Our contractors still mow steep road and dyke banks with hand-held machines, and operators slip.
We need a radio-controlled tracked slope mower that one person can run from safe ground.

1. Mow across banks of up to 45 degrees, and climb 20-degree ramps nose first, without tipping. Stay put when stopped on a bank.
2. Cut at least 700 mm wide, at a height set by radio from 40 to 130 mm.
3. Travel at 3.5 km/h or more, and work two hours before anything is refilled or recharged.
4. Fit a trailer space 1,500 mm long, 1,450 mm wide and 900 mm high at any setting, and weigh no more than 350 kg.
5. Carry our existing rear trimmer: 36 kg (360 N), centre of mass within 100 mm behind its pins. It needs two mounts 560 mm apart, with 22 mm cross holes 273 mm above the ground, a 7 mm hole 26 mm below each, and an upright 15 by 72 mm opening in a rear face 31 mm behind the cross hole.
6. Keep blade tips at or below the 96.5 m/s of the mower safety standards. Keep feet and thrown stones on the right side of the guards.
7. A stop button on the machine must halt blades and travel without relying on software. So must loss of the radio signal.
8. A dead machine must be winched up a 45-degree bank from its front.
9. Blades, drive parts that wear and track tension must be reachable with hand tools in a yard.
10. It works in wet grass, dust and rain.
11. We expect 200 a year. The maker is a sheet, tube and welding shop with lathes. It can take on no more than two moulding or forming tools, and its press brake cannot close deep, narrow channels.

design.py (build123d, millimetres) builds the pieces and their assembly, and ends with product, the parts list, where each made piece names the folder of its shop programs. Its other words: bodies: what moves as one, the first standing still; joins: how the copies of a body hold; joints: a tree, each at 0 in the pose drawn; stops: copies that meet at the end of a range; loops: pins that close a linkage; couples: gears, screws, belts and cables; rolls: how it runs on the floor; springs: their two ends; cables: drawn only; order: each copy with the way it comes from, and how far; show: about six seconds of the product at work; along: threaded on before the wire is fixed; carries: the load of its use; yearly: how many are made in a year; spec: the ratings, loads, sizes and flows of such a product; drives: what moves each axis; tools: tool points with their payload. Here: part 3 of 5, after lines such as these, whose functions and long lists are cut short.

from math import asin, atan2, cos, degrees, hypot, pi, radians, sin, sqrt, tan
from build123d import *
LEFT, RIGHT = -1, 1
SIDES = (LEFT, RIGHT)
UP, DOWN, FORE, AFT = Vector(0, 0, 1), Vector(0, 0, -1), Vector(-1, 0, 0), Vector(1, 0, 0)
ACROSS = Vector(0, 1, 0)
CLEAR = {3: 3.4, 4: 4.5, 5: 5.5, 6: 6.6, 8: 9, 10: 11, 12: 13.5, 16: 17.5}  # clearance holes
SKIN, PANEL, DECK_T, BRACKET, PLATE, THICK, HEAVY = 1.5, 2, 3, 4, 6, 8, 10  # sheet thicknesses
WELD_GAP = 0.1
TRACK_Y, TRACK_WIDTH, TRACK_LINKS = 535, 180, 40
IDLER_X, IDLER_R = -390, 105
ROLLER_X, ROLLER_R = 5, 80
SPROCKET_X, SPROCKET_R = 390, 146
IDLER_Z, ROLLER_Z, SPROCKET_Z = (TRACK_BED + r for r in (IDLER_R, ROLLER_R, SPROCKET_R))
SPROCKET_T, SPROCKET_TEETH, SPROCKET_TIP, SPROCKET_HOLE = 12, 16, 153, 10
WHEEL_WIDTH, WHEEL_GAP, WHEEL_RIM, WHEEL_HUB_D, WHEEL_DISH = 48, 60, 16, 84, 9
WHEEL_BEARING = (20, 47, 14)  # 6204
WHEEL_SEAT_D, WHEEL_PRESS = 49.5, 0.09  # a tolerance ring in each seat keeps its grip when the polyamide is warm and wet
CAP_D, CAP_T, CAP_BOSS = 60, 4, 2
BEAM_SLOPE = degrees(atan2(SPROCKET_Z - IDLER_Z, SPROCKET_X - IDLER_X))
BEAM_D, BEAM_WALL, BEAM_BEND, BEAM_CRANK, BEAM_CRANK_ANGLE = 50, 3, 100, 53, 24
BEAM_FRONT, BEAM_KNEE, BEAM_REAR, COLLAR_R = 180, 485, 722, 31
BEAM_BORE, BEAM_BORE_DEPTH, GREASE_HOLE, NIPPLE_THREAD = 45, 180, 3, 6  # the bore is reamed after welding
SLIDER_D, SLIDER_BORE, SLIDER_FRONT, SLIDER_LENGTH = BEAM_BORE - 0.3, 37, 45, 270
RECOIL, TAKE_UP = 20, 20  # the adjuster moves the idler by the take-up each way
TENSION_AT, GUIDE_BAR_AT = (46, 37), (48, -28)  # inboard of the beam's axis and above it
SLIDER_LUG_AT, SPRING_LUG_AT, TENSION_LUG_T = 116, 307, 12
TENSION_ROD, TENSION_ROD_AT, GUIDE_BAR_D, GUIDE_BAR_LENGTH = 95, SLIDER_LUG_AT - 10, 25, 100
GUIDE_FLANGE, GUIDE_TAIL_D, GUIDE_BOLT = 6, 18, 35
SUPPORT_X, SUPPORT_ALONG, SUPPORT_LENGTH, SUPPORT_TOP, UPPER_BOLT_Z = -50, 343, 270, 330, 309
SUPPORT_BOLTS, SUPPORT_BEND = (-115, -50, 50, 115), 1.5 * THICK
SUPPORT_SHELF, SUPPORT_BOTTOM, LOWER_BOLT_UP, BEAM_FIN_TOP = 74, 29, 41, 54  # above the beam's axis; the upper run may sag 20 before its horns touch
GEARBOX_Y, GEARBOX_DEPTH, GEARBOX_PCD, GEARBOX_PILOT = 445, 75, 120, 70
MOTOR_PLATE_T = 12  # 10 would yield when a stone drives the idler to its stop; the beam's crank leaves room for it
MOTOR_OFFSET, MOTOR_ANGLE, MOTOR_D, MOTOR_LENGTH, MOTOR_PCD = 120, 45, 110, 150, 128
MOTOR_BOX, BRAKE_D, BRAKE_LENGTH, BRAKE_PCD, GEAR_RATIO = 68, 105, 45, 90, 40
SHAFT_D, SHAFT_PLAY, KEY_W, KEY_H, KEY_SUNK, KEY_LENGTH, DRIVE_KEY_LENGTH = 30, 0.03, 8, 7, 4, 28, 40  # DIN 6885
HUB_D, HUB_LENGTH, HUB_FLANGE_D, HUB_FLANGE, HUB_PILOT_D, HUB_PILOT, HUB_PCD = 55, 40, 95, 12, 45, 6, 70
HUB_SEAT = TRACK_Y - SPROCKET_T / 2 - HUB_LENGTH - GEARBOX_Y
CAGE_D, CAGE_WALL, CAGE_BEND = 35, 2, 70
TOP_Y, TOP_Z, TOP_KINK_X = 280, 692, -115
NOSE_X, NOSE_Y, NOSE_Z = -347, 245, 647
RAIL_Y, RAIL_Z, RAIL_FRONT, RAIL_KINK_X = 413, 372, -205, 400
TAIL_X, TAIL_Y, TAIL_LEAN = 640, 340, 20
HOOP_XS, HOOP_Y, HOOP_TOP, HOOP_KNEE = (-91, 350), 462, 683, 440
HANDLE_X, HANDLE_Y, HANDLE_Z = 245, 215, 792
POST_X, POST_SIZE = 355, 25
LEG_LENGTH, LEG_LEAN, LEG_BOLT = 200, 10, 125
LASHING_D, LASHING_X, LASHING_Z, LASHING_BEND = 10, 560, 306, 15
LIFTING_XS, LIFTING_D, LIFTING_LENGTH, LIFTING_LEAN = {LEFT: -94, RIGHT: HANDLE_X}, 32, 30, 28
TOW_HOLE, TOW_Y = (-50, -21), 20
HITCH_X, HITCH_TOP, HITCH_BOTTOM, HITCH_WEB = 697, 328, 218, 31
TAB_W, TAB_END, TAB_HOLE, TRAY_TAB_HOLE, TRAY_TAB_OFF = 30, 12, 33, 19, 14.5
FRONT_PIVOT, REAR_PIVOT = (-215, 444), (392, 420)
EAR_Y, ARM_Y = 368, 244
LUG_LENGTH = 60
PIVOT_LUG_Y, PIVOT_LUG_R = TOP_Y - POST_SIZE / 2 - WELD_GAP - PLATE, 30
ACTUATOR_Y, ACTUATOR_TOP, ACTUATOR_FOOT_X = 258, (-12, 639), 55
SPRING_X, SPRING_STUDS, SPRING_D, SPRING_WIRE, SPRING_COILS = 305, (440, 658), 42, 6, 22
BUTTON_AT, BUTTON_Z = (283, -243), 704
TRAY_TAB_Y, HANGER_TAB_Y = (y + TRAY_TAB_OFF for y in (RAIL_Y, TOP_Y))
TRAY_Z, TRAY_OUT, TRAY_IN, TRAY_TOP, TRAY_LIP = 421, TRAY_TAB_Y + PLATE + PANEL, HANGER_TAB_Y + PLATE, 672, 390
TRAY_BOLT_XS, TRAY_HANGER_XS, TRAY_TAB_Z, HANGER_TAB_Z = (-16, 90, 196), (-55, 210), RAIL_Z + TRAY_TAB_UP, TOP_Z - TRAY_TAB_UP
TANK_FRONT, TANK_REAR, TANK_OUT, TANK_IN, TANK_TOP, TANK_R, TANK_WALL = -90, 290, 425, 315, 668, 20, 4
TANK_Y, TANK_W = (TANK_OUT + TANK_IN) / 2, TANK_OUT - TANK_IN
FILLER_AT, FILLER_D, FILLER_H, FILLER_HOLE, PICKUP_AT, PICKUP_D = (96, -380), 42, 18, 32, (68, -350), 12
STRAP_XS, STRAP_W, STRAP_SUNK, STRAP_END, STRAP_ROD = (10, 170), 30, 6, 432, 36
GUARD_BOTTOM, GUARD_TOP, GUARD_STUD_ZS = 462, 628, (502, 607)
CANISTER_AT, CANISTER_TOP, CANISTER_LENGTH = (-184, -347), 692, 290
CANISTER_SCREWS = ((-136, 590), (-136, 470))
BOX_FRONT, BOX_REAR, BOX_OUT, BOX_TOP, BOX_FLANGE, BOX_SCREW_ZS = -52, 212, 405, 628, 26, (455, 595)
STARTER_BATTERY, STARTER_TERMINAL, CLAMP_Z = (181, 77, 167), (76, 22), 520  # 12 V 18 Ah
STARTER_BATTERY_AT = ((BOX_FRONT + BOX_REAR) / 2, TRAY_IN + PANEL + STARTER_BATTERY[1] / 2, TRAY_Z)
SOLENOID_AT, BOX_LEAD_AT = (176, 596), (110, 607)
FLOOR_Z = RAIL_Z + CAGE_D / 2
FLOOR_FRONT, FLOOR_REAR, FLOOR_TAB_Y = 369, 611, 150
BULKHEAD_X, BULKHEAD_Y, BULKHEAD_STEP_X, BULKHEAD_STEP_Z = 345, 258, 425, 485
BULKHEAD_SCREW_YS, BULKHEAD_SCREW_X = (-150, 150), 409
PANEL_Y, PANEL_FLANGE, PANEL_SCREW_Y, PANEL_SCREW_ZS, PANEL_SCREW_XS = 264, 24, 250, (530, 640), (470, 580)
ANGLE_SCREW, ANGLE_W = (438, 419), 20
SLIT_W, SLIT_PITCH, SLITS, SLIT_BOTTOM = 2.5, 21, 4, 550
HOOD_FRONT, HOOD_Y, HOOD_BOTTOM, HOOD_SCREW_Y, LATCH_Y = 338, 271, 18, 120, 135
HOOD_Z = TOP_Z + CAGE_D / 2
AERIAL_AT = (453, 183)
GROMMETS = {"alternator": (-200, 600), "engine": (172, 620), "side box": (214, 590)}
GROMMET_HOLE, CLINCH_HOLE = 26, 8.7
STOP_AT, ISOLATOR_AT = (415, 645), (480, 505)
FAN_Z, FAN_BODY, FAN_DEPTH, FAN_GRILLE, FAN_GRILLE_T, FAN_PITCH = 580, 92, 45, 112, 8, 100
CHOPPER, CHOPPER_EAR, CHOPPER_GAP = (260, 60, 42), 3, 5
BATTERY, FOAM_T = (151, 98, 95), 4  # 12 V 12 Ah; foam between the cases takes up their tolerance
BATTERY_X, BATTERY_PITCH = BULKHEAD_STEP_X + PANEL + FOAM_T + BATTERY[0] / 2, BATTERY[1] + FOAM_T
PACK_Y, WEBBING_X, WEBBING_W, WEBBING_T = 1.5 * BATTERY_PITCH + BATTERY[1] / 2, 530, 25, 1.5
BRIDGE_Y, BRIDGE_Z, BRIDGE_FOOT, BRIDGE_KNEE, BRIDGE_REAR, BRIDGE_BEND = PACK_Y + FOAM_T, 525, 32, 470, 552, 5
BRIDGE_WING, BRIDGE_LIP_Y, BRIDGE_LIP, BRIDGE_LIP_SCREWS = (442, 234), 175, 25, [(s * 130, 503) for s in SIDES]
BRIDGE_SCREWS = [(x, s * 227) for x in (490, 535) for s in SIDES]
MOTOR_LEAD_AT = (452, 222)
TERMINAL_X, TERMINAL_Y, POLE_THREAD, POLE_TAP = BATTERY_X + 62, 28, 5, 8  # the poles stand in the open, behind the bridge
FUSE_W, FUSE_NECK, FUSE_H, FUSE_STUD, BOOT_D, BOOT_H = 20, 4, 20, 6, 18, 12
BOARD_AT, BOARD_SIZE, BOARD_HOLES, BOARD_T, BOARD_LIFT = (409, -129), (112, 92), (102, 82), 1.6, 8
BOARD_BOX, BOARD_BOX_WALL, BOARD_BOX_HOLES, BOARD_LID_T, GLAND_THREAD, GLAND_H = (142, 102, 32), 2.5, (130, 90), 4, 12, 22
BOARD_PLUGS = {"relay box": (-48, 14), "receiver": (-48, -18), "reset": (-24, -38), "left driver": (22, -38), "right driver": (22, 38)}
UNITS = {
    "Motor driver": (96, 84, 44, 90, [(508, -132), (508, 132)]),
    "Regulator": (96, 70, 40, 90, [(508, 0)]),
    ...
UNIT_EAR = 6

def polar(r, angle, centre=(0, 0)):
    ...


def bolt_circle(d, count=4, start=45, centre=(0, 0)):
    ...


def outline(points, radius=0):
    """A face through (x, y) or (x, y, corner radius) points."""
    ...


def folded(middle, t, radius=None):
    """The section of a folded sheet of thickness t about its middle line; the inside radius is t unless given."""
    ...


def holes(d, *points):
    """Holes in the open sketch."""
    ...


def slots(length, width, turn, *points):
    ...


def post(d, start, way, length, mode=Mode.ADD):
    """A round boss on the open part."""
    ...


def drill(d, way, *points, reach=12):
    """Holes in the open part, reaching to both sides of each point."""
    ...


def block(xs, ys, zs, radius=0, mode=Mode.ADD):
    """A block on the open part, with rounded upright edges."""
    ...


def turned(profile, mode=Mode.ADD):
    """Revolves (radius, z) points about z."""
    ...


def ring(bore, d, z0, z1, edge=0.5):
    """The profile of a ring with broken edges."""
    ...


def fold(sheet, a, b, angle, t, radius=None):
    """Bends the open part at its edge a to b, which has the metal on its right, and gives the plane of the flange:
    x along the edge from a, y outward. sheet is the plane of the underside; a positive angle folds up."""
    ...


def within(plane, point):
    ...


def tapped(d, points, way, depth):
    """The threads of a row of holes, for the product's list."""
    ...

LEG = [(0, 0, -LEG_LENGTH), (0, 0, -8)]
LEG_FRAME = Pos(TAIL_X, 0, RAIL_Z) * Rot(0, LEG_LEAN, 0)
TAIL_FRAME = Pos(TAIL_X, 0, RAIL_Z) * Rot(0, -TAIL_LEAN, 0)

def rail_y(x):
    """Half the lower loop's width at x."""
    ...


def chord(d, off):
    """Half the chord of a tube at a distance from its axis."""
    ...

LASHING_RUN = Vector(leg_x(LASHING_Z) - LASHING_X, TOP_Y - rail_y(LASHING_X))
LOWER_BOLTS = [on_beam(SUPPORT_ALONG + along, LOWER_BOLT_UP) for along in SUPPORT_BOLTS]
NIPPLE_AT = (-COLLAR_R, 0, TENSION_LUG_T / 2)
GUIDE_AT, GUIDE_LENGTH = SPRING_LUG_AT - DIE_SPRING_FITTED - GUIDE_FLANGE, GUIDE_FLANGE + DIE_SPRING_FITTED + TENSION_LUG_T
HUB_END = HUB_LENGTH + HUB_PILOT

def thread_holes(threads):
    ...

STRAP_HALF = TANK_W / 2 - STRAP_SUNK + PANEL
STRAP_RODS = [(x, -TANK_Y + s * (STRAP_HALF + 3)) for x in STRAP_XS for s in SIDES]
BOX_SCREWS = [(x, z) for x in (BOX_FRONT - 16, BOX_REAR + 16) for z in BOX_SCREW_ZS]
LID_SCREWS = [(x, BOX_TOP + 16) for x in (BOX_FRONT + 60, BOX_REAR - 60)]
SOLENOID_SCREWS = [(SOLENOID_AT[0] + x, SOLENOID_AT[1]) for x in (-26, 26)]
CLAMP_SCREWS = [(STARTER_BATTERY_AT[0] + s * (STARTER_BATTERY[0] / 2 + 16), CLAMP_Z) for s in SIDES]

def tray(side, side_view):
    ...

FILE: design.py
def make_tank_tray():
    front, rear, wing, gap = -44, 228, TRAY_Z + 14, PICKUP_AT[0]
    with BuildPart() as shelf:
        tray(LEFT, [(front, TRAY_LIP, 5), (rear, TRAY_LIP, 5), (rear, TRAY_TOP, 8), (gap + 14, TRAY_TOP, 3), (gap + 14, TRAY_TOP - 30, 12), (gap - 14, TRAY_TOP - 30, 12),
                    (gap - 14, TRAY_TOP, 3), (-100, TRAY_TOP, 8), (-160, TRAY_TOP - 50, 8), (-160, wing, 8), (front, wing, 3)])
        drill(CLEAR[6], UP, *[(*p, TRAY_Z) for p in STRAP_RODS], reach=3)
        drill(CLEAR[6], ACROSS, *[(x, -TRAY_IN, z) for x, z in CANISTER_SCREWS])
    return shelf.part


def make_box_tray():
    front, rear = BOX_FRONT - BOX_FLANGE, BOX_REAR + BOX_FLANGE
    with BuildPart() as shelf:
        tray(RIGHT, [(front, TRAY_LIP), (rear, TRAY_LIP), (rear, TRAY_TOP), (front, TRAY_TOP)])
        drill(CLEAR[6], ACROSS, *[(x, TRAY_IN, z) for x, z in SOLENOID_SCREWS])
        drill(CLINCH_HOLE, ACROSS, *[(x, TRAY_IN, z) for x, z in BOX_SCREWS + LID_SCREWS + CLAMP_SCREWS])
        drill(GROMMET_HOLE, ACROSS, (BOX_LEAD_AT[0], TRAY_IN, BOX_LEAD_AT[1]))
    return shelf.part


def tank_body(inset):
    """The tank's outer shape, or what lies a wall's thickness inside it."""
    def section(x, sunk):
        y0, y1, z0, z1 = -TANK_OUT + sunk, -TANK_IN - sunk, TRAY_Z + sunk, TANK_TOP - sunk
        return (Plane.YZ.offset(x) * outline([(y0, z0), (y1, z0), (y1, z1), (y0, z1)], TANK_R - sunk)).outer_wire()

    half, shift = STRAP_W / 2 + 1 + inset * tan(radians(22.5)), STRAP_SUNK
    grooves = [(x + dx, inset + sunk) for x in STRAP_XS for dx, sunk in ((-half - shift, 0), (-half, STRAP_SUNK), (half, STRAP_SUNK), (half + shift, 0))]
    with BuildPart() as body:
        add(Solid.make_loft([section(*s) for s in [(TANK_FRONT + inset, inset), *grooves, (TANK_REAR - inset, inset)]], ruled=True))
        ends = body.faces().sort_by(Axis.X)
        fillet(ends[0].edges() + ends[-1].edges(), TANK_R - 2 - inset)
    return body.part


def make_tank():
    with BuildPart() as tank:
        add(tank_body(0))
        add(tank_body(TANK_WALL), mode=Mode.SUBTRACT)
        drill(FILLER_HOLE, UP, (*FILLER_AT, TANK_TOP), reach=8)
        drill(PICKUP_D, UP, (*PICKUP_AT, TANK_TOP), reach=8)
    return tank.part


def make_filler_neck():
    """Spin-welded into the tank; about the tank's upper face."""
    bore = FILLER_HOLE / 2 - 2
    with BuildPart() as neck:
        turned([(bore, -TANK_WALL), (FILLER_HOLE / 2, -TANK_WALL), (FILLER_HOLE / 2, 0), (FILLER_D / 2 + 3, 0), (FILLER_D / 2 + 3, 3), (FILLER_D / 2, 3), (FILLER_D / 2, FILLER_H), (bore, FILLER_H)])
    return neck.part


def make_fuel_cap():
    """A vented screw cap, about the filler's rim."""
    with BuildPart() as cap:
        turned([(FILLER_D / 2, -11), (36, -11), (36, 8, 4), (0, 9), (0, 0), (FILLER_D / 2, 0)])
        with PolarLocations(38, 18):
            Cylinder(4, 30, mode=Mode.SUBTRACT)
    return cap.part


def make_fuel_pickup():
    """Grommet, outlet and dip tube, about the tank's upper face."""
    neck = PICKUP_D / 2 + 0.4  # squeezed in the tank's hole
    with BuildPart() as pickup:
        turned([(0, TRAY_Z + 10 - TANK_TOP), (4, TRAY_Z + 10 - TANK_TOP), (4, -12), (PICKUP_D / 2 + 1.2, -TANK_WALL - 1), (neck, -TANK_WALL), (neck, 0), (17, 0), (17, 6, 2), (0, 6)])
        post(8, (0, 0, 4), ACROSS, 26)
    return pickup.part


STRAP = [(s * (STRAP_HALF - PANEL / 2), z) for s in SIDES for z in (TANK_TOP - STRAP_SUNK + PANEL / 2, STRAP_END)[::s]]
STRAP_BEND = TANK_R - STRAP_SUNK - 1


def make_strap():
    """About the tank's middle plane."""
    with BuildPart() as strap:
        with BuildSketch(Plane.YZ):
            add(folded(STRAP, PANEL, STRAP_BEND))
        extrude(amount=STRAP_W / 2, both=True)
        drill(6, ACROSS, *[(0, -STRAP_HALF, z) for z in GUARD_STUD_ZS])
    return strap.part


GUARD_Y = TANK_Y + STRAP_HALF + 5.2


def make_tank_guard():
    face, front, rear = -GUARD_Y - PANEL / 2, TANK_FRONT - 3, TANK_REAR + 3
    with BuildPart() as guard:
        with BuildSketch(Plane.XY.offset(GUARD_BOTTOM)):
            add(folded([(front, face + 100), (front, face), (rear, face), (rear, face + 36)], PANEL, TANK_R - 2))
        extrude(amount=GUARD_TOP - GUARD_BOTTOM)
        drill(CLEAR[6], ACROSS, *[(x, face, z) for x in STRAP_XS for z in GUARD_STUD_ZS])
    return guard.part


def make_canister():
    """Holds the manual; about the middle of its top."""
    wall, screws = -TRAY_IN - PANEL - CANISTER_AT[1], [(x - CANISTER_AT[0], z - CANISTER_TOP) for x, z in CANISTER_SCREWS]
    with BuildPart() as canister:
        turned([(0, -CANISTER_LENGTH), (29, -CANISTER_LENGTH, 6), (29, -120), (35, -116), (35, -92), (38, -90), (38, -84), (36.5, -82), (36.5, 0, 5), (0, 2)])
        for x, z in screws:
            extrude(Plane.XZ.offset(-wall) * outline([(-10, z - 42), (x + 12, z - 14, 6), (x + 12, z + 14, 6), (-10, z + 14)]), 4, dir=-ACROSS)
            block((-10, 14), (20, wall - 1), (z - 30, z - 18 + 16))
        drill(CLEAR[6], ACROSS, *[(x, wall, z) for x, z in screws])
    return canister.part


def make_side_box():
    back, out, front, rear = TRAY_IN + PANEL + SKIN / 2, BOX_OUT - SKIN / 2, BOX_FRONT + SKIN / 2, BOX_REAR - SKIN / 2
    with BuildPart() as box:
        with BuildSketch(Plane.XY.offset(TRAY_Z + PANEL)):
            add(folded([(BOX_FRONT - BOX_FLANGE, back), (front, back), (front, out), (rear, out), (rear, back), (BOX_REAR + BOX_FLANGE, back)], SKIN))
        extrude(amount=BOX_TOP - TRAY_Z - PANEL)
        drill(CLEAR[6], ACROSS, *[(x, back, z) for x, z in BOX_SCREWS])
    return box.part


def make_battery_clamp():
    # About the starter battery's middle
    half, wall, out = (STARTER_BATTERY[0] + PANEL) / 2 + 0.3, (PANEL - STARTER_BATTERY[1]) / 2, (STARTER_BATTERY[1] + PANEL) / 2
    with BuildPart() as clamp:
        extrude(folded([(-half - 25, wall), (-half, wall), (-half, out), (half, out), (half, wall), (half + 25, wall)], PANEL), 20, both=True)
        drill(CLEAR[6], ACROSS, *[(x - STARTER_BATTERY_AT[0], wall, 0) for x, _ in CLAMP_SCREWS])
    return clamp.part


def make_box_lid():
    back, out, top = TRAY_IN + PANEL + SKIN / 2, BOX_OUT + SKIN, BOX_TOP + SKIN / 2
    with BuildPart() as lid:
        with BuildSketch(Plane.YZ.offset(BOX_FRONT - 2)):
            add(folded([(back, BOX_TOP + 25), (back, top), (out + SKIN, top), (out + SKIN, BOX_TOP - 18)], SKIN))
        extrude(amount=BOX_REAR - BOX_FRONT + 4)
        drill(CLEAR[6], ACROSS, *[(x, back, z) for x, z in LID_SCREWS])
    return lid.part


# ---------------------------------------------------------------- rear compartment, in the machine's frame

FLOOR_TOP = FLOOR_Z + PANEL
FLOOR_TAB_OFF = chord(CAGE_D, CAGE_D / 2 - PLATE) + WELD_GAP
FLOOR_TABS = [(POST_X + FLOOR_TAB_OFF, s * 345, 1) for s in SIDES] + [(TAIL_X - FLOOR_TAB_OFF, s * FLOOR_TAB_Y, -1) for s in SIDES]
FLOOR_SCREWS = [(x + way * TAB_HOLE, y) for x, y, way in FLOOR_TABS]
HOOD_TAB_OFF = CAGE_D / 2 - SKIN - PLATE
HOOD_TAB_UP = chord(CAGE_D, HOOD_TAB_OFF) + WELD_GAP / 2


def tail_x(z, out=0):
    """The top loop's sloping rear legs, or a plane this far behind their axes."""
    return TAIL_X - (z - RAIL_Z) * tan(radians(TAIL_LEAN)) + out / cos(radians(TAIL_LEAN))

def make_floor():
    half = [(FLOOR_FRONT, RAIL_Y - 4, 4), (RAIL_KINK_X, RAIL_Y - 4, 60), (FLOOR_REAR, rail_y(FLOOR_REAR) - 4, 30)]
    with BuildPart() as floor:
        with BuildSketch():
            add(outline(half + [(x, -y, r) for x, y, r in half[::-1]]))
            holes(CLEAR[6], *FLOOR_SCREWS, *BRIDGE_SCREWS, *[(BULKHEAD_SCREW_X, y) for y in BULKHEAD_SCREW_YS], *[(x, s * PANEL_SCREW_Y) for x in (ANGLE_SCREW[0], *PANEL_SCREW_XS) for s in SIDES])
            holes(GROMMET_HOLE, *[(MOTOR_LEAD_AT[0], s * MOTOR_LEAD_AT[1]) for s in SIDES])
            slots(WEBBING_W + 1, 4, 0, *[(WEBBING_X, s * (PACK_Y + WEBBING_T / 2)) for s in SIDES])
        extrude(amount=PANEL)
    return floor.part


LATCH_SCREW_ZS = (668, 684)
FAN_SCREWS = [(a * FAN_PITCH / 2, b * FAN_PITCH / 2) for a in SIDES for b in SIDES]


def make_bulkhead():
    """It steps back round the cross shaft."""
    half = PANEL / 2
    face, back, step, top, foot = BULKHEAD_X + half, BULKHEAD_STEP_X + half, BULKHEAD_STEP_Z + half, HOOD_Z - SKIN - half, FLOOR_TOP + half
    with BuildPart() as bulkhead:
        with BuildSketch(Plane.XZ):
            add(folded([(BULKHEAD_SCREW_X - 11, foot), (back, foot), (back, step), (face, step), (face, top), (face + 22, top)], PANEL))
        extrude(amount=BULKHEAD_Y, both=True)
        for s in SIDES:
            block((BULKHEAD_X + 40, BULKHEAD_STEP_X + 4), sorted((s * 232, s * 270)), (FLOOR_Z, FLOOR_TOP + 12), mode=Mode.SUBTRACT)
        drill(CLINCH_HOLE, UP, *[(BULKHEAD_SCREW_X, y, foot) for y in BULKHEAD_SCREW_YS])
        drill(CLEAR[6], AFT, *[(face, s * PANEL_SCREW_Y, z) for s in SIDES for z in PANEL_SCREW_ZS])
        drill(CLEAR[5], AFT, *[(face, s * LATCH_Y, z) for s in SIDES for z in LATCH_SCREW_ZS])
        drill(GROMMET_HOLE, AFT, *[(face, *p) for p in GROMMETS.values()])
        drill(CLEAR[6], AFT, *[(face, *p) for p in BRIDGE_LIP_SCREWS])
        drill(CLEAR[5], AFT, *[(face, y, FAN_Z + z) for y, z in FAN_SCREWS])
        with BuildSketch(Plane.YZ.offset(face)):
            with Locations((0, FAN_Z)):
                RectangleRounded(FAN_BODY + 1, FAN_BODY + 1, 20)
        extrude(amount=PANEL, both=True, mode=Mode.SUBTRACT)
    return bulkhead.part


def side_panel(side):
    sheet = Plane((0, side * PANEL_Y, 0), x_dir=AFT, z_dir=-ACROSS).offset(-PANEL if side == RIGHT else 0)
    front, bottom, top, inside = BULKHEAD_X + 3 * PANEL, FLOOR_TOP + 2 * PANEL, TOP_Z - 13, -13
    low, high, first, last = PANEL_SCREW_ZS[0] - 25, PANEL_SCREW_ZS[1] + 25, PANEL_SCREW_XS[0] - 20, PANEL_SCREW_XS[1] + 20
    notch_x, notch_z = (c + PIVOT_LUG_R + 1 for c in REAR_PIVOT)
    with BuildPart() as panel:
        with BuildSketch(sheet):
            add(outline([(front, top), (front, notch_z), (notch_x, notch_z, PIVOT_LUG_R - 1), (notch_x, bottom), (tail_x(bottom, inside), bottom, 2), (tail_x(top, inside), top, CAGE_BEND + inside)]))
            for k in range(SLITS):
                z, start = SLIT_BOTTOM + k * SLIT_PITCH, POST_X + 34
                end = tail_x(z, -48)
                slots(end - start, SLIT_W, 0, ((start + end) / 2, z))
            holes(CLEAR[6], ANGLE_SCREW)
            if side == RIGHT:
                holes(22.5, STOP_AT, ISOLATOR_AT)
        extrude(amount=PANEL)
        for a, b, screws in (((front, low), (front, high), [(BULKHEAD_X, side * PANEL_SCREW_Y, z) for z in PANEL_SCREW_ZS]),
                             ((last, bottom), (first, bottom), [(x, side * PANEL_SCREW_Y, FLOOR_TOP) for x in PANEL_SCREW_XS])):
            flange, length = fold(sheet, a, b, 90 * side, PANEL), (Vector(b) - Vector(a)).length
            with BuildSketch(flange):
                add(outline([(0, 0), (length, 0), (length, PANEL_FLANGE - PANEL, 5), (0, PANEL_FLANGE - PANEL, 5)]))
                holes(CLEAR[6], *[within(flange, p) for p in screws])
            extrude(amount=PANEL)
    return panel.part


def make_left_panel():
    return side_panel(LEFT)


def make_right_panel():
    return side_panel(RIGHT)


def make_panel_angle():
    # Ties a side panel's front corner to the floor; about the panel's inner face, with x inboard
    half, height = PANEL / 2, ANGLE_SCREW[1] - FLOOR_TOP
    with BuildPart() as angle:
        extrude(Plane.XZ * folded([(PANEL_FLANGE, half), (half, half), (half, height + 10)], PANEL), ANGLE_W / 2, both=True)
        drill(CLEAR[6], AFT, (half, 0, height))
        drill(CLEAR[6], UP, (PANEL_Y - PANEL_SCREW_Y, 0, half))
    return angle.part


def make_hood():
    out = CAGE_D / 2 - SKIN / 2
    slope = Plane((TAIL_FRAME * Pos(CAGE_D / 2, 0, 0)).position, x_dir=ACROSS, z_dir=Vector(cos(radians(TAIL_LEAN)), 0, sin(radians(TAIL_LEAN))))
    foot = (TAIL_FRAME * Pos(out, 0, HOOD_BOTTOM)).position
    with BuildPart() as hood:
        with BuildSketch(Plane.XZ):
            add(folded([(HOOD_FRONT, TOP_Z + out), (tail_x(TOP_Z + out, out), TOP_Z + out), (foot.X, foot.Z)], SKIN, CAGE_BEND + out - SKIN / 2))
        extrude(amount=HOOD_Y, both=True)
        with BuildSketch(slope):
            slots_at = [(s * 125, (SLIT_BOTTOM + k * SLIT_PITCH - slope.origin.Z) / cos(radians(TAIL_LEAN))) for k in range(SLITS) for s in SIDES]
            with Locations(*slots_at):
                SlotOverall(160, SLIT_W)
            with Locations(*[(s * HOOD_SCREW_Y, HOOD_TAB_UP + TRAY_TAB_HOLE) for s in SIDES]):
                Circle(CLEAR[6] / 2)
        extrude(amount=5, both=True, mode=Mode.SUBTRACT)
        drill(12.5, UP, (*AERIAL_AT, HOOD_Z))
    return hood.part


def make_rear_guard():
    """In front of the legs; about the lower loop's rear tube, with z along the legs."""
    face = -(CAGE_D + SKIN) / 2
    with BuildPart() as guard:
        with BuildSketch(Plane.XZ):
            add(folded([(face, -22), (face, -LEG_LENGTH + 10), polar(75, -100, (face, -LEG_LENGTH + 10))], SKIN))
        extrude(amount=TOP_Y + 14, both=True)
        for s in SIDES:
            block((face - 5, face + 5), sorted((s * (TOP_Y - 22), s * (TOP_Y + 20))), (-85, 0), mode=Mode.SUBTRACT)
        drill(CLEAR[8], AFT, *[(face, s * TOP_Y, -LEG_BOLT) for s in SIDES])
    return guard.part


BATTERY_YS = [(k - 1.5) * BATTERY_PITCH for k in range(4)]
BOARD_SCREWS, BOARD_BOX_SCREWS = ([(a * x / 2, b * y / 2) for a in SIDES for b in SIDES] for x, y in (BOARD_HOLES, BOARD_BOX_HOLES))
BOARD_FRAME = Pos(*BOARD_AT, BRIDGE_Z) * Rot(0, 0, -90)


def unit_screws(name):
    length, _, _, turn, places = UNITS[name]
    return [polar(s * (length / 2 + UNIT_EAR), turn, p) for p in places for s in SIDES]


def make_battery_bridge():
    # Carries the electrics, with an air gap over the batteries, which draw out rearward from under it
    sheet, bend = Plane.XY.offset(BRIDGE_Z - BRACKET), BRIDGE_BEND + BRACKET
    front, edge, length, height = BULKHEAD_X + PANEL + bend, BRIDGE_Y - BRIDGE_BEND, BRIDGE_REAR - BRIDGE_KNEE, BRIDGE_Z - FLOOR_TOP - 2 * bend
    with BuildPart() as bridge:
        with BuildSketch(sheet):
            add(outline([(front, -edge, 5), (BRIDGE_REAR, -edge), (BRIDGE_REAR, edge), (BRIDGE_WING[0], edge, 4), (*BRIDGE_WING, 5), (front, BRIDGE_WING[1], 5)]))
            holes(4, *[p for name in UNITS for p in unit_screws(name)], *[within(sheet, (BOARD_FRAME * Pos(p)).position) for p in BOARD_BOX_SCREWS])
        extrude(amount=BRACKET)
        for s in SIDES:
            wall = fold(sheet, *[(x, s * edge) for x in (BRIDGE_KNEE, BRIDGE_REAR)[::s]], -90, BRACKET, BRIDGE_BEND)
            extrude(wall * outline([(0, 0), (length, 0), (length, height), (0, height)]), BRACKET, dir=wall.z_dir)
            foot = fold(wall, (0, height), (length, height), 90, BRACKET, BRIDGE_BEND)
            extrude(foot * outline([(0, 0), (length, 0), (length, BRIDGE_FOOT - bend, 5), (0, BRIDGE_FOOT - bend, 5)]), BRACKET, dir=foot.z_dir)
        lip = fold(sheet, (front, -BRIDGE_LIP_Y), (front, BRIDGE_LIP_Y), -90, BRACKET, BRIDGE_BEND)
        extrude(lip * outline([(0, 0), (2 * BRIDGE_LIP_Y, 0), (2 * BRIDGE_LIP_Y, BRIDGE_LIP, 5), (0, BRIDGE_LIP, 5)]), BRACKET, dir=lip.z_dir)
        drill(CLEAR[6], UP, *[(*p, FLOOR_TOP) for p in BRIDGE_SCREWS])
        drill(CLINCH_HOLE, AFT, *[(BULKHEAD_X, *p) for p in BRIDGE_LIP_SCREWS])
    return bridge.part


def make_battery_stop():
    # Holds the batteries against their front pad; it shares the floor's rear screws
    wall, foot = BATTERY_X + (BATTERY[0] + PANEL) / 2, FLOOR_TOP + PANEL / 2
    with BuildPart() as stop:
        extrude(Plane.XZ * folded([(wall, foot + 25), (wall, foot), (FLOOR_REAR - 4, foot)], PANEL), PACK_Y - 15, both=True)
        drill(CLEAR[6], UP, *[(*p, foot) for p in FLOOR_SCREWS[2:]])
    return stop.part


def make_control_board():
    # Reads the receiver and commands drivers and relays
    with BuildPart() as board:
        with BuildSketch():
            Rectangle(*BOARD_SIZE)
            holes(3.2, *BOARD_SCREWS)
        extrude(amount=BOARD_T)
    return board.part


# ---------------------------------------------------------------- other bought parts


BATTERY_THREADS = tapped(POLE_THREAD, [(TERMINAL_X - BATTERY_X, s * TERMINAL_Y, BATTERY[2] + 8) for s in SIDES], DOWN, POLE_TAP)
STARTER_THREADS = tapped(POLE_THREAD, [(s * STARTER_TERMINAL[0], STARTER_TERMINAL[1], STARTER_BATTERY[2] + 14) for s in SIDES], DOWN, POLE_TAP)


def make_terminal_fuse():
    # A covered fuse that screws onto a battery's plus pole
    with BuildPart() as fuse:
        post(POLE_THREAD, (0, 0, 0), DOWN, FUSE_STUD)
        post(10, (0, 0, 0), UP, FUSE_NECK)
        block((-FUSE_W / 2, FUSE_W / 2), (-FUSE_W / 2, FUSE_W / 2), (FUSE_NECK, FUSE_H), 4)
    return fuse.part


def make_pole_boot():
    with BuildPart() as boot:
        turned([(0, -FUSE_STUD), (POLE_THREAD / 2, -FUSE_STUD), (POLE_THREAD / 2, 0), (5.2, 0), (5.2, -7), (BOOT_D / 2, -7), (BOOT_D / 2, BOOT_H, 4), (0, BOOT_H)])
    return boot.part


def make_battery_strap():
    """Round the batteries and through the floor, with its buckle on top."""
    low, high = FLOOR_Z, FLOOR_TOP + BATTERY[2]
    with BuildPart() as strap:
        with BuildSketch(Plane.YZ):
            with Locations((0, (low + high) / 2)):
                RectangleRounded(2 * (PACK_Y + WEBBING_T), high - low + 2 * WEBBING_T, WEBBING_T)
                Rectangle(2 * PACK_Y, high - low, mode=Mode.SUBTRACT)
        extrude(amount=WEBBING_W / 2, both=True)
        block((-16, 16), (30, 72), (high, high + 12), 4)
    return strap.part


def make_battery():
    with BuildPart() as battery:
        block((-BATTERY[0] / 2, BATTERY[0] / 2), (-BATTERY[1] / 2, BATTERY[1] / 2), (0, BATTERY[2]), 4)
        for s in SIDES:
            post(10, (TERMINAL_X - BATTERY_X, s * TERMINAL_Y, BATTERY[2]), UP, 8)
        thread_holes(BATTERY_THREADS)
    return battery.part


def make_starter_battery():
    length, width, height = STARTER_BATTERY
    with BuildPart() as battery:
        block((-length / 2, length / 2), (-width / 2, width / 2), (0, height), 4)
        chamfer(battery.edges().group_by(Axis.Z)[0], 2)
        for s in SIDES:
            post(12, (s * STARTER_TERMINAL[0], STARTER_TERMINAL[1], height), UP, 14)
        thread_holes(STARTER_THREADS)
    return battery.part


def foam_pad(length, width, t):
    with BuildPart() as pad:
        Box(length, width, t, align=(Align.CENTER, Align.CENTER, Align.MIN))
    return pad.part


def electrical_unit(name):
    """A sealed unit with two ears and a terminal block on top."""
    length, width, height = UNITS[name][:3]
    with BuildPart() as unit:
        block((-length / 2 - 2 * UNIT_EAR, length / 2 + 2 * UNIT_EAR), (-width / 2, width / 2), (0, 3), 4)
        block((-length / 2, length / 2), (-width / 2, width / 2), (3, height), 5)
        block((8 - length / 2, length / 2 - 8), (-10, 10), (height, height + 8), 2)
        drill(CLEAR[4], UP, *[(s * (length / 2 + UNIT_EAR), 0) for s in SIDES])
    return unit.part


BOARD_BOX_THREADS = tapped(3, [(*p, BOARD_LIFT) for p in BOARD_SCREWS], DOWN, 6)
BOARD_LID_THREADS = [{**t, "d": GLAND_THREAD, "pitch": 1.5} for t in tapped(GLAND_THREAD, [(*p, BOARD_LID_T) for p in BOARD_PLUGS.values()], DOWN, BOARD_LID_T)]


def make_board_box():
    # Its screws pass through the corner posts, outside the gasket
    x, y, height = BOARD_BOX[0] / 2, BOARD_BOX[1] / 2, BOARD_BOX[2]
    with BuildPart() as box:
        block((-x, x), (-y, y), (0, height), 5)
        block((BOARD_BOX_WALL - x, x - BOARD_BOX_WALL), (BOARD_BOX_WALL - y, y - BOARD_BOX_WALL), (BOARD_BOX_WALL, height), 3, Mode.SUBTRACT)
        for p in BOARD_BOX_SCREWS:
            post(11, (*p, 0), UP, height)
        for p in BOARD_SCREWS:
            post(7, (*p, 0), UP, BOARD_LIFT)
        drill(CLEAR[4], UP, *BOARD_BOX_SCREWS, reach=height)
        thread_holes(BOARD_BOX_THREADS)
    return box.part


def make_board_lid():
    with BuildPart() as lid:
        block((-BOARD_BOX[0] / 2, BOARD_BOX[0] / 2), (-BOARD_BOX[1] / 2, BOARD_BOX[1] / 2), (0, BOARD_LID_T), 5)
        drill(CLEAR[4], UP, *BOARD_BOX_SCREWS)
        thread_holes(BOARD_LID_THREADS)
    return lid.part


def make_gland():
    with BuildPart() as gland:
        extrude(outline(bolt_circle(17.3, 6, 0)), 3.5, dir=UP)
        turned([(0, -8), (GLAND_THREAD / 2, -8), (GLAND_THREAD / 2, 5.5), (8.4, 5.5), (8.4, 16), (6, GLAND_H), (0, GLAND_H)])
        drill(6.5, UP, (0, 0, 0), reach=GLAND_H)
    return gland.part


FAN_THREADS = tapped(5, [(*p, 0) for p in FAN_SCREWS], UP, FAN_GRILLE_T)


def make_fan():
    with BuildPart() as fan:
        block((-FAN_GRILLE / 2, FAN_GRILLE / 2), (-FAN_GRILLE / 2, FAN_GRILLE / 2), (0, FAN_GRILLE_T), 5)
        block((-FAN_BODY / 2, FAN_BODY / 2), (-FAN_BODY / 2, FAN_BODY / 2), (-PANEL - FAN_DEPTH, 0), 20)
        post(FAN_BODY - 6, (0, 0, 0), DOWN, PANEL + FAN_DEPTH, Mode.SUBTRACT)
        with GridLocations(0, 9, 1, 9):
            Box(FAN_BODY - 10, 6, 2 * FAN_GRILLE_T, align=(Align.CENTER, Align.CENTER, Align.MIN), mode=Mode.SUBTRACT)
        thread_holes(FAN_THREADS)
    return fan.part


def make_chopper():
    # Hangs under the floor by its ears, with air all round
    length, width, height = CHOPPER
    bottom = -CHOPPER_GAP - height
    with BuildPart() as unit:
        block((-width / 2, width / 2), (-length / 2, length / 2), (bottom, -CHOPPER_GAP))
        for s, y in zip(SIDES, BULKHEAD_SCREW_YS):
            block((-width / 2, width / 2), (s * (length / 2 - CHOPPER_EAR), s * length / 2), (-CHOPPER_GAP, 0))
            block((-width / 2, width / 2), (s * length / 2, y + s * 12), (-CHOPPER_EAR, 0))
            drill(CLEAR[6], UP, (0, y, 0))
        for x in range(-20, 21, 10):
            block((x - 3, x + 3), (-length / 2, length / 2), (bottom, bottom + 10), mode=Mode.SUBTRACT)  # fins
    return unit.part


def make_solenoid():
    """About its strap; z stands off the wall."""
    with BuildPart() as solenoid:
        block((-36, 36), (-10, 10), (0, 2), 5)
        post(36, (0, -20, 20), ACROSS, 44)
        block((-10, 10), (-10, 10), (2, 8))
        for s in SIDES:
            post(6, (s * 10, 24, 20), ACROSS, 14)
        drill(CLEAR[6], UP, (-26, 0), (26, 0))
    return solenoid.part


FITTINGS = {"Stop button": (22, 44), "Isolator": (22, 38), "Reset button": (12, 20), "Aerial": (12, 12)}  # thread and length of the barrel
PANEL_NUT_H = 5


def panel_fitting(name, above):
    """A fitting in a panel's hole, with the panel's face at z = 0."""
    d, length = FITTINGS[name]
    with BuildPart() as fitting:
        turned([*above, (d / 2, 0), (d / 2, -length), (0, -length)])
    return fitting.part


def make_reset_button():
    return panel_fitting("Reset button", [(0, 32), (7, 32, 5), (8, 12), (12, 10), (12, 0)])


def make_stop_button():
    return panel_fitting("Stop button", [(0, 36), (20, 34, 5), (20, 22), (10, 20), (10, 8), (15, 8), (15, 0)])


def make_isolator():
    with BuildPart() as switch:
        add(panel_fitting("Isolator", [(0, 22), (11, 22), (11, 6), (18, 6), (18, 0)]))
        block((-26, 26), (-4, 4), (22, 44), 3)
    return switch.part


def make_aerial():
    return panel_fitting("Aerial", [(0, 84), (7, 84, 2), (9, 30), (17, 6), (17, 0)])


def panel_nut(d):
    with BuildPart() as fastener:
        extrude(outline(bolt_circle(1.25 * d + 3, 6, 30)), PANEL_NUT_H, dir=UP)
        drill(d, UP, (0, 0, 0))
    return fastener.part


def make_grommet():
    r = GROMMET_HOLE / 2
    with BuildPart() as grommet:
        turned([(r - 3, 3), (r + 3, 3, 1), (r + 3, 0), (r, 0), (r, -PANEL), (r + 3, -PANEL), (r + 3, -PANEL - 3, 1), (r - 3, -PANEL - 3)])
    return grommet.part


LATCH_THREADS = tapped(5, [(0, z - LATCH_SCREW_ZS[0], 0) for z in LATCH_SCREW_ZS], UP, 8)


def make_latch():
    """An over-centre latch about its lower screw; y is up, z stands off the bulkhead."""
    hood = HOOD_Z - LATCH_SCREW_ZS[0]
    with BuildPart() as latch:
        block((-14, 14), (-10, 26), (0, 10), 4)
        block((-7, 7), (-34, 10), (10, 14), 5)
        block((-9, 9), (10, hood + 2), (8, 11))
        block((-9, 9), (hood, hood + 2), (-2, 11))
        thread_holes(LATCH_THREADS)
    return latch.part


def tube_plug(d, wall):
    """Its soft spigot is a little larger than the tube's bore."""
    spigot = d / 2 - wall + 0.4
    with BuildPart() as plug:
        turned([(0, 4), (d / 2, 4, 2), (d / 2, 0), (spigot, 0), (spigot, -10), (spigot - 1, -12), (spigot - 2.5, -12), (spigot - 2.5, 0), (0, 0)])
    return plug.part


def make_grease_nipple():
    with BuildPart() as nipple:
        extrude(outline(bolt_circle(8, 6, 0)), 3, dir=UP)
        turned([(0, -5.5), (NIPPLE_THREAD / 2, -5.5), (NIPPLE_THREAD / 2, 3), (2.2, 5), (3.25, 8, 1.5), (2, 10), (0, 10)])
    return nipple.part


def make_key(length=KEY_LENGTH):
    """DIN 6885 A, about the axis of its shaft."""
    with BuildPart() as key:
        with BuildSketch(Plane.YZ.offset(SHAFT_D / 2 - KEY_SUNK)):
            SlotOverall(length, KEY_W, rotation=90)
        extrude(amount=KEY_H)
    return key.part


def make_tolerance_ring():
    return sleeve(WHEEL_BEARING[1] - 0.03, WHEEL_SEAT_D + WHEEL_PRESS, 0, WHEEL_BEARING[2])


def bearing_ring(sizes, outer):
    bore, d, width = sizes
    race = bore + 0.32 * (d - bore)
    with BuildPart() as bearing:
        turned(ring(race + 0.06, d, 0, width, 0.3) if outer else ring(bore, race, 0, width, 0.3))
    return bearing.part


HEXAGON = {5: (8, 3.5), 6: (10, 4), 8: (13, 5.3), 10: (16, 6.4), 12: (18, 7.5), 16: (24, 10)}  # across flats, head
NUT_H = {6: 5.2, 8: 6.8, 10: 8.4, 12: 10.8, 16: 14.8}
JAM_NUT_H = 8
LOCK_H = {6: 7, 8: 9.2, 10: 11.4, 12: 14.4, 16: 19.6}
WASHERS = {6: (6.4, 12, 1.6), 8: (8.4, 16, 1.6), 10: (10.5, 20, 2), 12: (13, 24, 2.5), 16: (17, 30, 3)}
LOCK_WASHERS = {8: (8.7, 16.6, 2.5), 10: (10.7, 21, 2.5)}
ROUND_HEADS = {("Button screw", 5): (9.5, 2.75), ("Button screw", 6): (10.5, 3.3), ("Cap screw", 4): (7, 4), ("Cap screw", 5): (8.5, 5), ("Cap screw", 6): (10, 6), ("Pan screw", 3): (5.6, 2.4)}


def hexagon(d, height):
    flats = HEXAGON[d][0]
    corner, edge = flats / sqrt(3), 0.062 * flats
    extrude(outline(bolt_circle(2 * corner, 6, 0)), height, dir=UP)
    turned([(0, 0), (flats / 2, 0), (corner + 0.1, edge), (corner + 0.1, height - edge), (flats / 2, height), (0, height)], Mode.INTERSECT)


def screw(kind, d, length):
    with BuildPart() as fastener:
        if kind == "Bolt":
            hexagon(d, HEXAGON[d][1])
        else:
            across, height = ROUND_HEADS[kind, d]
            turned([(0, 0), (across / 2, 0), (across / 2, height, 0.4 if kind == "Cap screw" else 0.85 * height), (0, height)])
            extrude(Pos(0, 0, height) * outline(bolt_circle(0.75 * d, 6, 0)), 0.6 * height, dir=DOWN, mode=Mode.SUBTRACT)
        post(d, (0, 0, 0), DOWN, length)
    return fastener.part


def nut(d, height=None, lock=False):
    with BuildPart() as fastener:
        hexagon(d, height or NUT_H[d])
        if lock:
            turned([(0, NUT_H[d]), (0.47 * HEXAGON[d][0], NUT_H[d]), (0.4 * HEXAGON[d][0], LOCK_H[d]), (0, LOCK_H[d])])
        drill(d, UP, (0, 0, 0), reach=2 * d)
    return fastener.part


def make_clinch_nut():
    with BuildPart() as fastener:
        turned([(3, -0.9), (CLINCH_HOLE / 2, -0.9), (CLINCH_HOLE / 2, 0), (5.5, 0), (5.5, 4), (3, 4)])
    return fastener.part


def sleeve(bore, d, z0, z1):
    with BuildPart() as part:
        turned([(bore / 2, z0), (d / 2, z0), (d / 2, z1), (bore / 2, z1)])
    return part.part


def washer(d, sizes=WASHERS):
    return sleeve(*sizes[d][:2], 0, sizes[d][2])


def stud(d, length):
    with BuildPart() as part:
        post(d, (0, 0, 0), UP if length > 0 else DOWN, abs(length))
    return part.part


# ---------------------------------------------------------------- where each copy goes, what holds it, and in what order

PLACES, BODIES = {}, {"frame": []}
JOINS, JOINTS, COUPLES, LOOPS, STOPS, SPRINGS, DRIVES = [], [], [], [], [], [], []


def put(piece, place=Location(), body="frame"):
    """Enters one copy of a piece, and gives its name."""
    PLACES.setdefault(piece, []).append(place)
    BODIES.setdefault(body, []).append(f"{piece}-{len(PLACES[piece])}")
    return BODIES[body][-1]


def copies(piece, shape):
    return [place * shape for place in PLACES[piece]]


def facing(point, z, x=None):
    return Plane(point, x_dir=x, z_dir=z).location


def upright(x, y, z, t):
    """The place of a plate that is drawn in side view and lies centred on y."""
    return Plane.XZ.offset(-y - t / 2).location * Pos(x, z)


def step(names, way=None, travel=60, onward=(), **words):
    """A step of the assembly; onward are the further moves that lead from its place out of the machine."""
    entry = {"put": [names] if isinstance(names, str) else list(names), **words}
    if onward:
        return {**entry, "path": [tuple(Vector(way).normalized() * travel), *onward]}
    return entry if way is None else {**entry, "from": tuple(Vector(way).normalized()), "travel": travel}


def group(name, steps, way, travel, **words):
    return [{"group": name, "steps": steps}, step("@" + name, way, travel, **words)]


def join(kind, name, *others):
    JOINS.extend([name, other, kind] for other in others)
    return name


def welded(name, onto, way, travel=60):
    """MIG weld; each weldment is finished and coated before anything is fitted to it."""
    return step(join("weld", name, *onto), way, travel)


def welded_clevis(names, place, onto, way, body="frame"):
    bracket, cheek = (put(name, place, body) for name in names)
    return [welded(bracket, [onto], way), welded(cheek, [bracket, onto], ACROSS, 30)]


def screwed(kind, d, length, seats, way, body="frame", grip=None, washers=False, locked=False, under_nut=0, onward=()):
    """Screws on the seats, with their heads toward way; lock nuts behind the grip, if one is given.
    A screw in a tapped hole has a lock washer, or else a patch of thread locker."""
    way, seats, steps = Vector(way).normalized(), [Vector(p) for p in seats], []
    lift = LOCK_WASHERS[d][2] if locked else WASHERS[d][2] if washers else 0
    head_way = () if grip else onward
    if lift:
        steps.append(step([put(f"Lock washer M{d}" if locked else f"Washer M{d}", facing(p, way), body) for p in seats], way, 10, head_way))
    steps.append(step([put(f"{kind} M{d}x{length}", facing(p + way * lift, way), body) for p in seats], way, length + 2, head_way))
    if under_nut:
        steps.append(step([put(f"Washer M{d}", facing(p - way * grip, -way), body) for p in seats], -way, length - grip + 2))
    if grip:
        steps.append(step([put(f"Lock nut M{d}", facing(p - way * (grip + under_nut), -way), body) for p in seats], -way, length - grip + 2, onward))
    return steps


def hinge(name, on, at, axis, **words):
    JOINTS.append({"name": name, "type": "hinge", "on": on, "moves": name, "at": tuple(Vector(at)), "axis": tuple(Vector(axis)), **words})
    return name


def bearing(name, place, seat, outer_body, inner_body):
    """seat is the piece that the outer ring is pressed into, or None where it slides."""
    outer = join("press", put(f"{name} outer ring", place, outer_body), *[seat] if seat else [])
    return [outer, put(f"{name} inner ring", place, inner_body)]


def side_name(side):
    return "left" if side == LEFT else "right"


def cage():
    lower, cross, top = put("Lower loop"), put("Cross tube", Pos(POST_X, 0, RAIL_Z)), put("Top loop")
    posts = {s: put("Post", Pos(POST_X, s * TOP_Y, RAIL_Z)) for s in SIDES}
    steps = [step(lower), welded(cross, [lower], FORE, 620), *[welded(p, [cross], UP) for p in posts.values()], welded(top, [lower, *posts.values()], UP, 360)]
    for s, x in ((LEFT, HOOP_XS[0]), (LEFT, HOOP_XS[1]), (RIGHT, HOOP_XS[0])):
        steps.append(welded(put("Hoop", Pos(x, 0, 0) * Rot(0, 0, 90 + 90 * s)), [lower, top], (0, s, 0.47), 200))
    steps.append(welded(put("Handle", Pos(HANDLE_X, 0, TOP_Z)), [top], UP))
    for s in SIDES:
        out = ACROSS * s
        leg = put("Leg", Pos(0, s * TOP_Y, 0) * LEG_FRAME)
        lean = polar(CAGE_D / 2 + LIFTING_D / 2 + WELD_GAP, 90 - s * LIFTING_LEAN, (s * TOP_Y, TOP_Z))
        steps += [
            welded(leg, [lower], DOWN),
            welded(put("Leg sleeve", LEG_FRAME * facing((0, s * TOP_Y, -LEG_BOLT), AFT)), [leg], polar_way(LEG_FRAME, FORE)),
            *welded_clevis(("Hitch bracket", "Hitch cheek"), Pos(HITCH_X - HITCH_WEB, s * TOP_Y, (HITCH_TOP + HITCH_BOTTOM) / 2), leg, AFT),
            welded(put("Lashing rod", facing((LASHING_X, s * rail_y(LASHING_X), LASHING_Z), UP, (LASHING_RUN.X, s * LASHING_RUN.Y, 0))), [lower, leg], (-1, 0, -1)),
            *welded_clevis(("Link bracket", "Link cheek"), Pos(FRONT_PIVOT[0], s * RAIL_Y, FRONT_PIVOT[1]), lower, UP),
            welded(put("Rail fin", upright(SUPPORT_X, s * RAIL_Y, UPPER_BOLT_Z, THICK)), [lower], DOWN),
            welded(put("Pivot lug", upright(REAR_PIVOT[0], s * (PIVOT_LUG_Y + PLATE / 2), REAR_PIVOT[1], PLATE)), [posts[s]], -out),
            welded(put("Tow cheek", upright(NOSE_X, s * TOW_Y, NOSE_Z, PLATE)), [top], (-1, 0, -0.75)),
            welded(put("Lifting boss", facing((LIFTING_XS[s] - LIFTING_LENGTH / 2, *lean), AFT)), [top], UP),
            *[welded(put("Tray tab", upright(x, s * (TRAY_TAB_Y + PLATE / 2), TRAY_TAB_Z, PLATE)), [lower], out) for x in TRAY_BOLT_XS],
            *[welded(put("Tray tab", upright(x, s * (HANGER_TAB_Y + PLATE / 2), HANGER_TAB_Z, PLATE) * Rot(0, 0, 180)), [top], DOWN) for x in TRAY_HANGER_XS],
        ]
    for x, y, way in FLOOR_TABS:
        steps.append(welded(put("Tab", Pos(x, y, FLOOR_Z - PLATE) * Rot(0, 0, -90 * way)), [cross if way > 0 else lower], UP))
    cheeks = [put("Actuator cheek", Plane.YZ.offset(ACTUATOR_TOP[0] + dx).location * Pos(TOP_Y, TOP_Z)) for dx in (-LUG_LENGTH / 2 - PLATE, LUG_LENGTH / 2)]
    plate = put("Button plate", Pos(*BUTTON_AT, BUTTON_Z))
    return steps + [
        *[welded(cheek, [top], (0, -0.5, -1)) for cheek in cheeks],
        welded(put("Actuator lug", Pos(ACTUATOR_TOP[0], ACTUATOR_Y, ACTUATOR_TOP[1]) * Rot(180, 0, 0)), cheeks, DOWN),
        welded(plate, [top], UP),
        welded(put("Hood strip", TAIL_FRAME * facing((HOOD_TAB_OFF, 0, HOOD_TAB_UP), AFT, ACROSS)), [lower], UP),
        welded(put("Spring anchor", upright(SPRING_X, -ARM_Y - (HEAVY - PLATE) / 2, SPRING_STUDS[1], PLATE)), [plate], DOWN),
    ]


def cage_fittings():
    steps = []
    for s in SIDES:
        lean = polar(CAGE_D / 2 + LIFTING_D / 2 + WELD_GAP, 90 - s * LIFTING_LEAN, (s * TOP_Y, TOP_Z))
        k = SIDES.index(s) + 1
        steps += [step(join("press", put("Cage plug", facing((RAIL_FRONT, s * RAIL_Y, RAIL_Z), FORE)), "Lower loop-1"), FORE, 30),
                  step(join("press", put("Cage plug", Pos(0, s * TOP_Y, 0) * LEG_FRAME * facing(LEG[0], DOWN)), f"Leg-{k}"), polar_way(LEG_FRAME, DOWN), 30),
                  *screwed("Bolt", 12, 55, [(LIFTING_XS[s] - LIFTING_LENGTH / 2, *lean)], FORE, grip=LIFTING_LENGTH, washers=True, under_nut=WASHERS[12][2])]
    return steps


def rear_guard():
    seats = [(LEG_FRAME * Pos(-CAGE_D / 2 - SKIN, s * TOP_Y, -LEG_BOLT)).position for s in SIDES]
    return [step(put("Rear guard", LEG_FRAME), polar_way(LEG_FRAME, FORE)), *screwed("Bolt", 8, 50, seats, polar_way(LEG_FRAME, FORE), grip=CAGE_D + SKIN, washers=True)]


def polar_way(frame, way):
    """A direction of a frame, in the machine's axes."""
    return (frame * Pos(way)).position - frame.position


def wheel_pair(kind, side, centre, carrier, track):
    """Two wheels on one axle, each on two bearings."""
    steps = []
    for way, which in ((ACROSS * side, "outer"), (ACROSS * -side, "inner")):
        body = hinge(f"{side_name(side)} {which} {kind.lower()}", carrier, centre, ACROSS)
        seat = facing(Vector(centre) + way * (WHEEL_GAP / 2), way)
        disc = put(kind, seat, body)
        near, far = seat, seat * Pos(0, 0, WHEEL_WIDTH - WHEEL_BEARING[2])
        rings = [join("press", put("Tolerance ring", place, body), disc) for place in (near, far)]
        built = [step(disc), step(rings[0], -way, 20), step(rings[1], way, 20), step(bearing("Wheel bearing", near, rings[0], body, carrier), -way, 20),
                 step(put("Wheel spacer", seat * Pos(0, 0, WHEEL_BEARING[2]), carrier), way, 40), step(bearing("Wheel bearing", far, rings[1], body, carrier), way, 20)]
        steps += [*group(body, built, way, 90), step(put("Hub cap", seat * Pos(0, 0, WHEEL_WIDTH), carrier), way, 40)]
        end = seat * Pos(0, 0, WHEEL_WIDTH + CAP_BOSS + CAP_T)
        if which == "outer":
            steps.append(step(put("Lock nut M16", end, carrier), way, 40))
        else:
            steps += [step(put("End washer", end, carrier), way, 10), *screwed("Bolt", 10, 25, [end.position + way * BRACKET], way, carrier, locked=True)]
        COUPLES.append({"follows": body, "drive": f"{side_name(side)} sprocket", "between": [disc, f"Sprocket-{SIDES.index(side) + 1}"], "belt": track})
    return steps


def keyed_hub(piece, place, length, shaft, body, key="Key"):
    """A key, a hub on it, and the washer and locked bolt that hold it; place is on the shaft's shoulder."""
    way, end = polar_way(place, UP), place * Pos(0, 0, length)
    return [step(join("press", put(key, place * Pos(0, 0, length / 2 - 2), body), shaft), polar_way(place, AFT), 12), step(put(piece, place, body), way, length + 10),
            step(put("End washer", end, body), way, 10), *screwed("Bolt", 10, 25, [(end * Pos(0, 0, BRACKET)).position], way, body, locked=True)]

def track_unit(side):
    name, out, y = side_name(side), ACROSS * side, side * TRACK_Y
    frame = Pos(IDLER_X, y, IDLER_Z) * Rot(0, -BEAM_SLOPE, 0)
    along = polar_way(frame, AFT)

    def across_beam(u):
        """The place of a lug whose front face lies at u."""
        return frame * facing((u + TENSION_LUG_T / 2, 0, 0), AFT * -side, -out) * Pos(0, 0, -TENSION_LUG_T / 2)

    def beside_beam(u, at=TENSION_AT):
        return frame * facing((u, -side * at[0], at[1]), AFT)

    slide = f"{name} tensioner"
    track = put("Track", Pos(0, y, 0))  # it runs round with the sprocket
    roller_at, idler_at, sprocket_at = (ROLLER_X, y, ROLLER_Z), (IDLER_X, y, IDLER_Z), (SPROCKET_X, side * GEARBOX_Y, SPROCKET_Z)

    # Beam
    beam, collar = put("Beam", frame * Rot(90 + 90 * side, 0, 0)), put("Beam collar", across_beam(BEAM_FRONT))
    hanger, anchor = put("Roller hanger", upright(ROLLER_X, y, ROLLER_Z, HEAVY)), put("Spring lug", across_beam(SPRING_LUG_AT))
    fin = put("Beam fin", frame * upright(SUPPORT_ALONG, 0, LOWER_BOLT_UP, THICK))
    steps = [step(beam), welded(collar, [beam], -along), welded(fin, [beam], UP), welded(hanger, [beam], DOWN),
             *[welded(put("Weld nut M10", facing((x, y - side * THICK / 2, z), -out)), [fin], -out) for x, z in LOWER_BOLTS],
             welded(put("Axle", facing(roller_at, out)), [hanger], out, 130), welded(anchor, [beam, fin], -out),
             welded(put("Lug gusset", frame * Pos(SPRING_LUG_AT + TENSION_LUG_T, 0, BEAM_FIN_TOP) * Rot(0, 0, -45 - 45 * side)), [anchor, fin], UP),
             welded(put("Motor plate", upright(SPROCKET_X, side * (GEARBOX_Y + MOTOR_PLATE_T / 2), SPROCKET_Z, MOTOR_PLATE_T)), [beam], -out),
             step(join("press", put("Beam plug", frame * facing((BEAM_REAR, -side * BEAM_CRANK, 0), AFT)), beam), along, 20),
             step(put("Grease nipple", across_beam(BEAM_FRONT) * facing(NIPPLE_AT, FORE)), out, 10)]

    # Tensioner: the bolt draws the spring to its preload. The adjuster, a rod with a welded nut, is turned from outboard and sets the sag;
    # its jam nut locks it to the lug, and the preload keeps the spring's guide from turning
    spring, guide, tail = put("Track spring", beside_beam(GUIDE_AT + GUIDE_FLANGE)), put("Spring guide", beside_beam(GUIDE_AT), slide), beside_beam(GUIDE_AT + GUIDE_LENGTH)
    stop, rod = put("Washer M12", tail, slide), put("Tension rod", beside_beam(TENSION_ROD_AT + TENSION_ROD), slide)
    slider, lug = put("Slider", beside_beam(SLIDER_FRONT, (0, 0)), slide), put("Slider lug", across_beam(SLIDER_LUG_AT), slide)
    nose = put("Idler nose", frame * upright(0, 0, 0, HEAVY), slide)
    steps += [step(spring, -out), step(guide, -along, GUIDE_LENGTH + 10), step(stop, along, 10),
              *screwed("Bolt", 12, GUIDE_BOLT, [tail.position + along * WASHERS[12][2]], along, slide),
              *group(f"{name} adjuster", [step(rod), welded(put("Weld nut M16", beside_beam(SLIDER_LUG_AT + TENSION_LUG_T), slide), [rod], -along, 40)], -along, 40),
              *group(slide, [step(slider), welded(lug, [slider], -along, 100), welded(put("Guide bar", beside_beam(SLIDER_LUG_AT, GUIDE_BAR_AT), slide), [lug], along),
                             welded(nose, [slider], -along), welded(put("Axle", facing(idler_at, out), slide), [nose], out, 130)], -along, 180),
              step(put("Jam nut M16", beside_beam(SLIDER_LUG_AT - JAM_NUT_H), slide), -along, 20)]
    JOINTS.append({"name": slide, "type": "slide", "on": "frame", "moves": slide, "at": idler_at, "axis": tuple(along), "range": [0, RECOIL]})
    SPRINGS.append({"copy": spring, "from": [slide, tuple(beside_beam(GUIDE_AT + GUIDE_FLANGE).position)], "to": ["frame", tuple(beside_beam(SPRING_LUG_AT).position)]})
    STOPS.extend([{"joint": slide, "at": 0, "between": [stop, anchor]}, {"joint": slide, "at": RECOIL, "between": [guide, anchor]}])

    # Support
    steps += [step(put(f"{name.capitalize()} support"), out), *screwed("Bolt", 10, 30, [(x, side * (TRACK_Y + 1.5 * THICK), z) for x, z in LOWER_BOLTS], out, locked=True)]

    # Gear motor and sprocket
    drive = hinge(f"{name} sprocket", "frame", sprocket_at, ACROSS)
    case_at, shaft_at = facing(sprocket_at, out, (cos(radians(MOTOR_ANGLE)), 0, sin(radians(MOTOR_ANGLE)))), facing(sprocket_at, out, AFT)
    motor_at = facing((case_at * Pos(MOTOR_OFFSET, 0, -GEARBOX_DEPTH)).position, out, UP)
    spin = hinge(f"{name} motor", "frame", motor_at.position, ACROSS)
    output, stage = put("Gearbox output", shaft_at, drive), put("Gearbox input", case_at * Pos(MOTOR_OFFSET, 0, 0), spin)
    motor = put("Motor", motor_at)
    rotor = join("press", put("Motor rotor", motor_at, spin), stage)  # its shaft slides into the gearbox on a key
    hub_steps = keyed_hub("Hub", shaft_at * Pos(0, 0, HUB_SEAT), HUB_END, output, drive, "Drive key")
    sprocket_face = shaft_at * Pos(0, 0, HUB_SEAT + HUB_LENGTH)
    steps += [
        step([put("Gearbox", case_at), output, stage], -out, 120),
        *screwed("Bolt", 10, 30, [(shaft_at * Pos(*p, MOTOR_PLATE_T)).position for p in bolt_circle(GEARBOX_PCD)], out, locked=True),
        step([motor, rotor], -out, 40), *screwed("Cap screw", 6, 20, [(motor_at * Pos(*p, -10)).position for p in bolt_circle(MOTOR_PCD)], -out),
        step(put("Brake", motor_at * Pos(0, 0, -MOTOR_LENGTH)), -out, 40),
        *screwed("Cap screw", 5, 20, [(motor_at * Pos(*p, -MOTOR_LENGTH - 10)).position for p in bolt_circle(BRAKE_PCD, 3, 60)], -out),
        *hub_steps, step(put("Sprocket", sprocket_face, drive), out),
        *screwed("Bolt", 10, 25, [(sprocket_face * Pos(*p, SPROCKET_T)).position for p in bolt_circle(HUB_PCD)], out, drive, locked=True)]
    COUPLES.append({"follows": spin, "drive": drive, "ratio": -GEAR_RATIO, "between": [stage, output], "unit": True})
    DRIVES.append({"joint": drive, "by": [motor, rotor], "rated": 165, "peak": 330, "speed": 435, "brake": True})  # 4.6 N m at 2900 rpm, 90% efficient

    steps += wheel_pair("Roller", side, roller_at, "frame", track) + wheel_pair("Idler", side, idler_at, slide, track)
    return [*group(f"{name} track unit", steps, out, 320),
            *screwed("Bolt", 10, 35, [(SUPPORT_X + x, side * (RAIL_Y + 1.5 * THICK), UPPER_BOLT_Z) for x in SUPPORT_BOLTS], out, grip=2 * THICK, washers=True),
            step(track, in_place="wound")]


def bushed(host, centre, length, body):
    return [step(join("press", put("Bush", facing(Vector(centre) + ACROSS * (s * length / 2), ACROSS * s), body), host), ACROSS * s, 20) for s in SIDES]
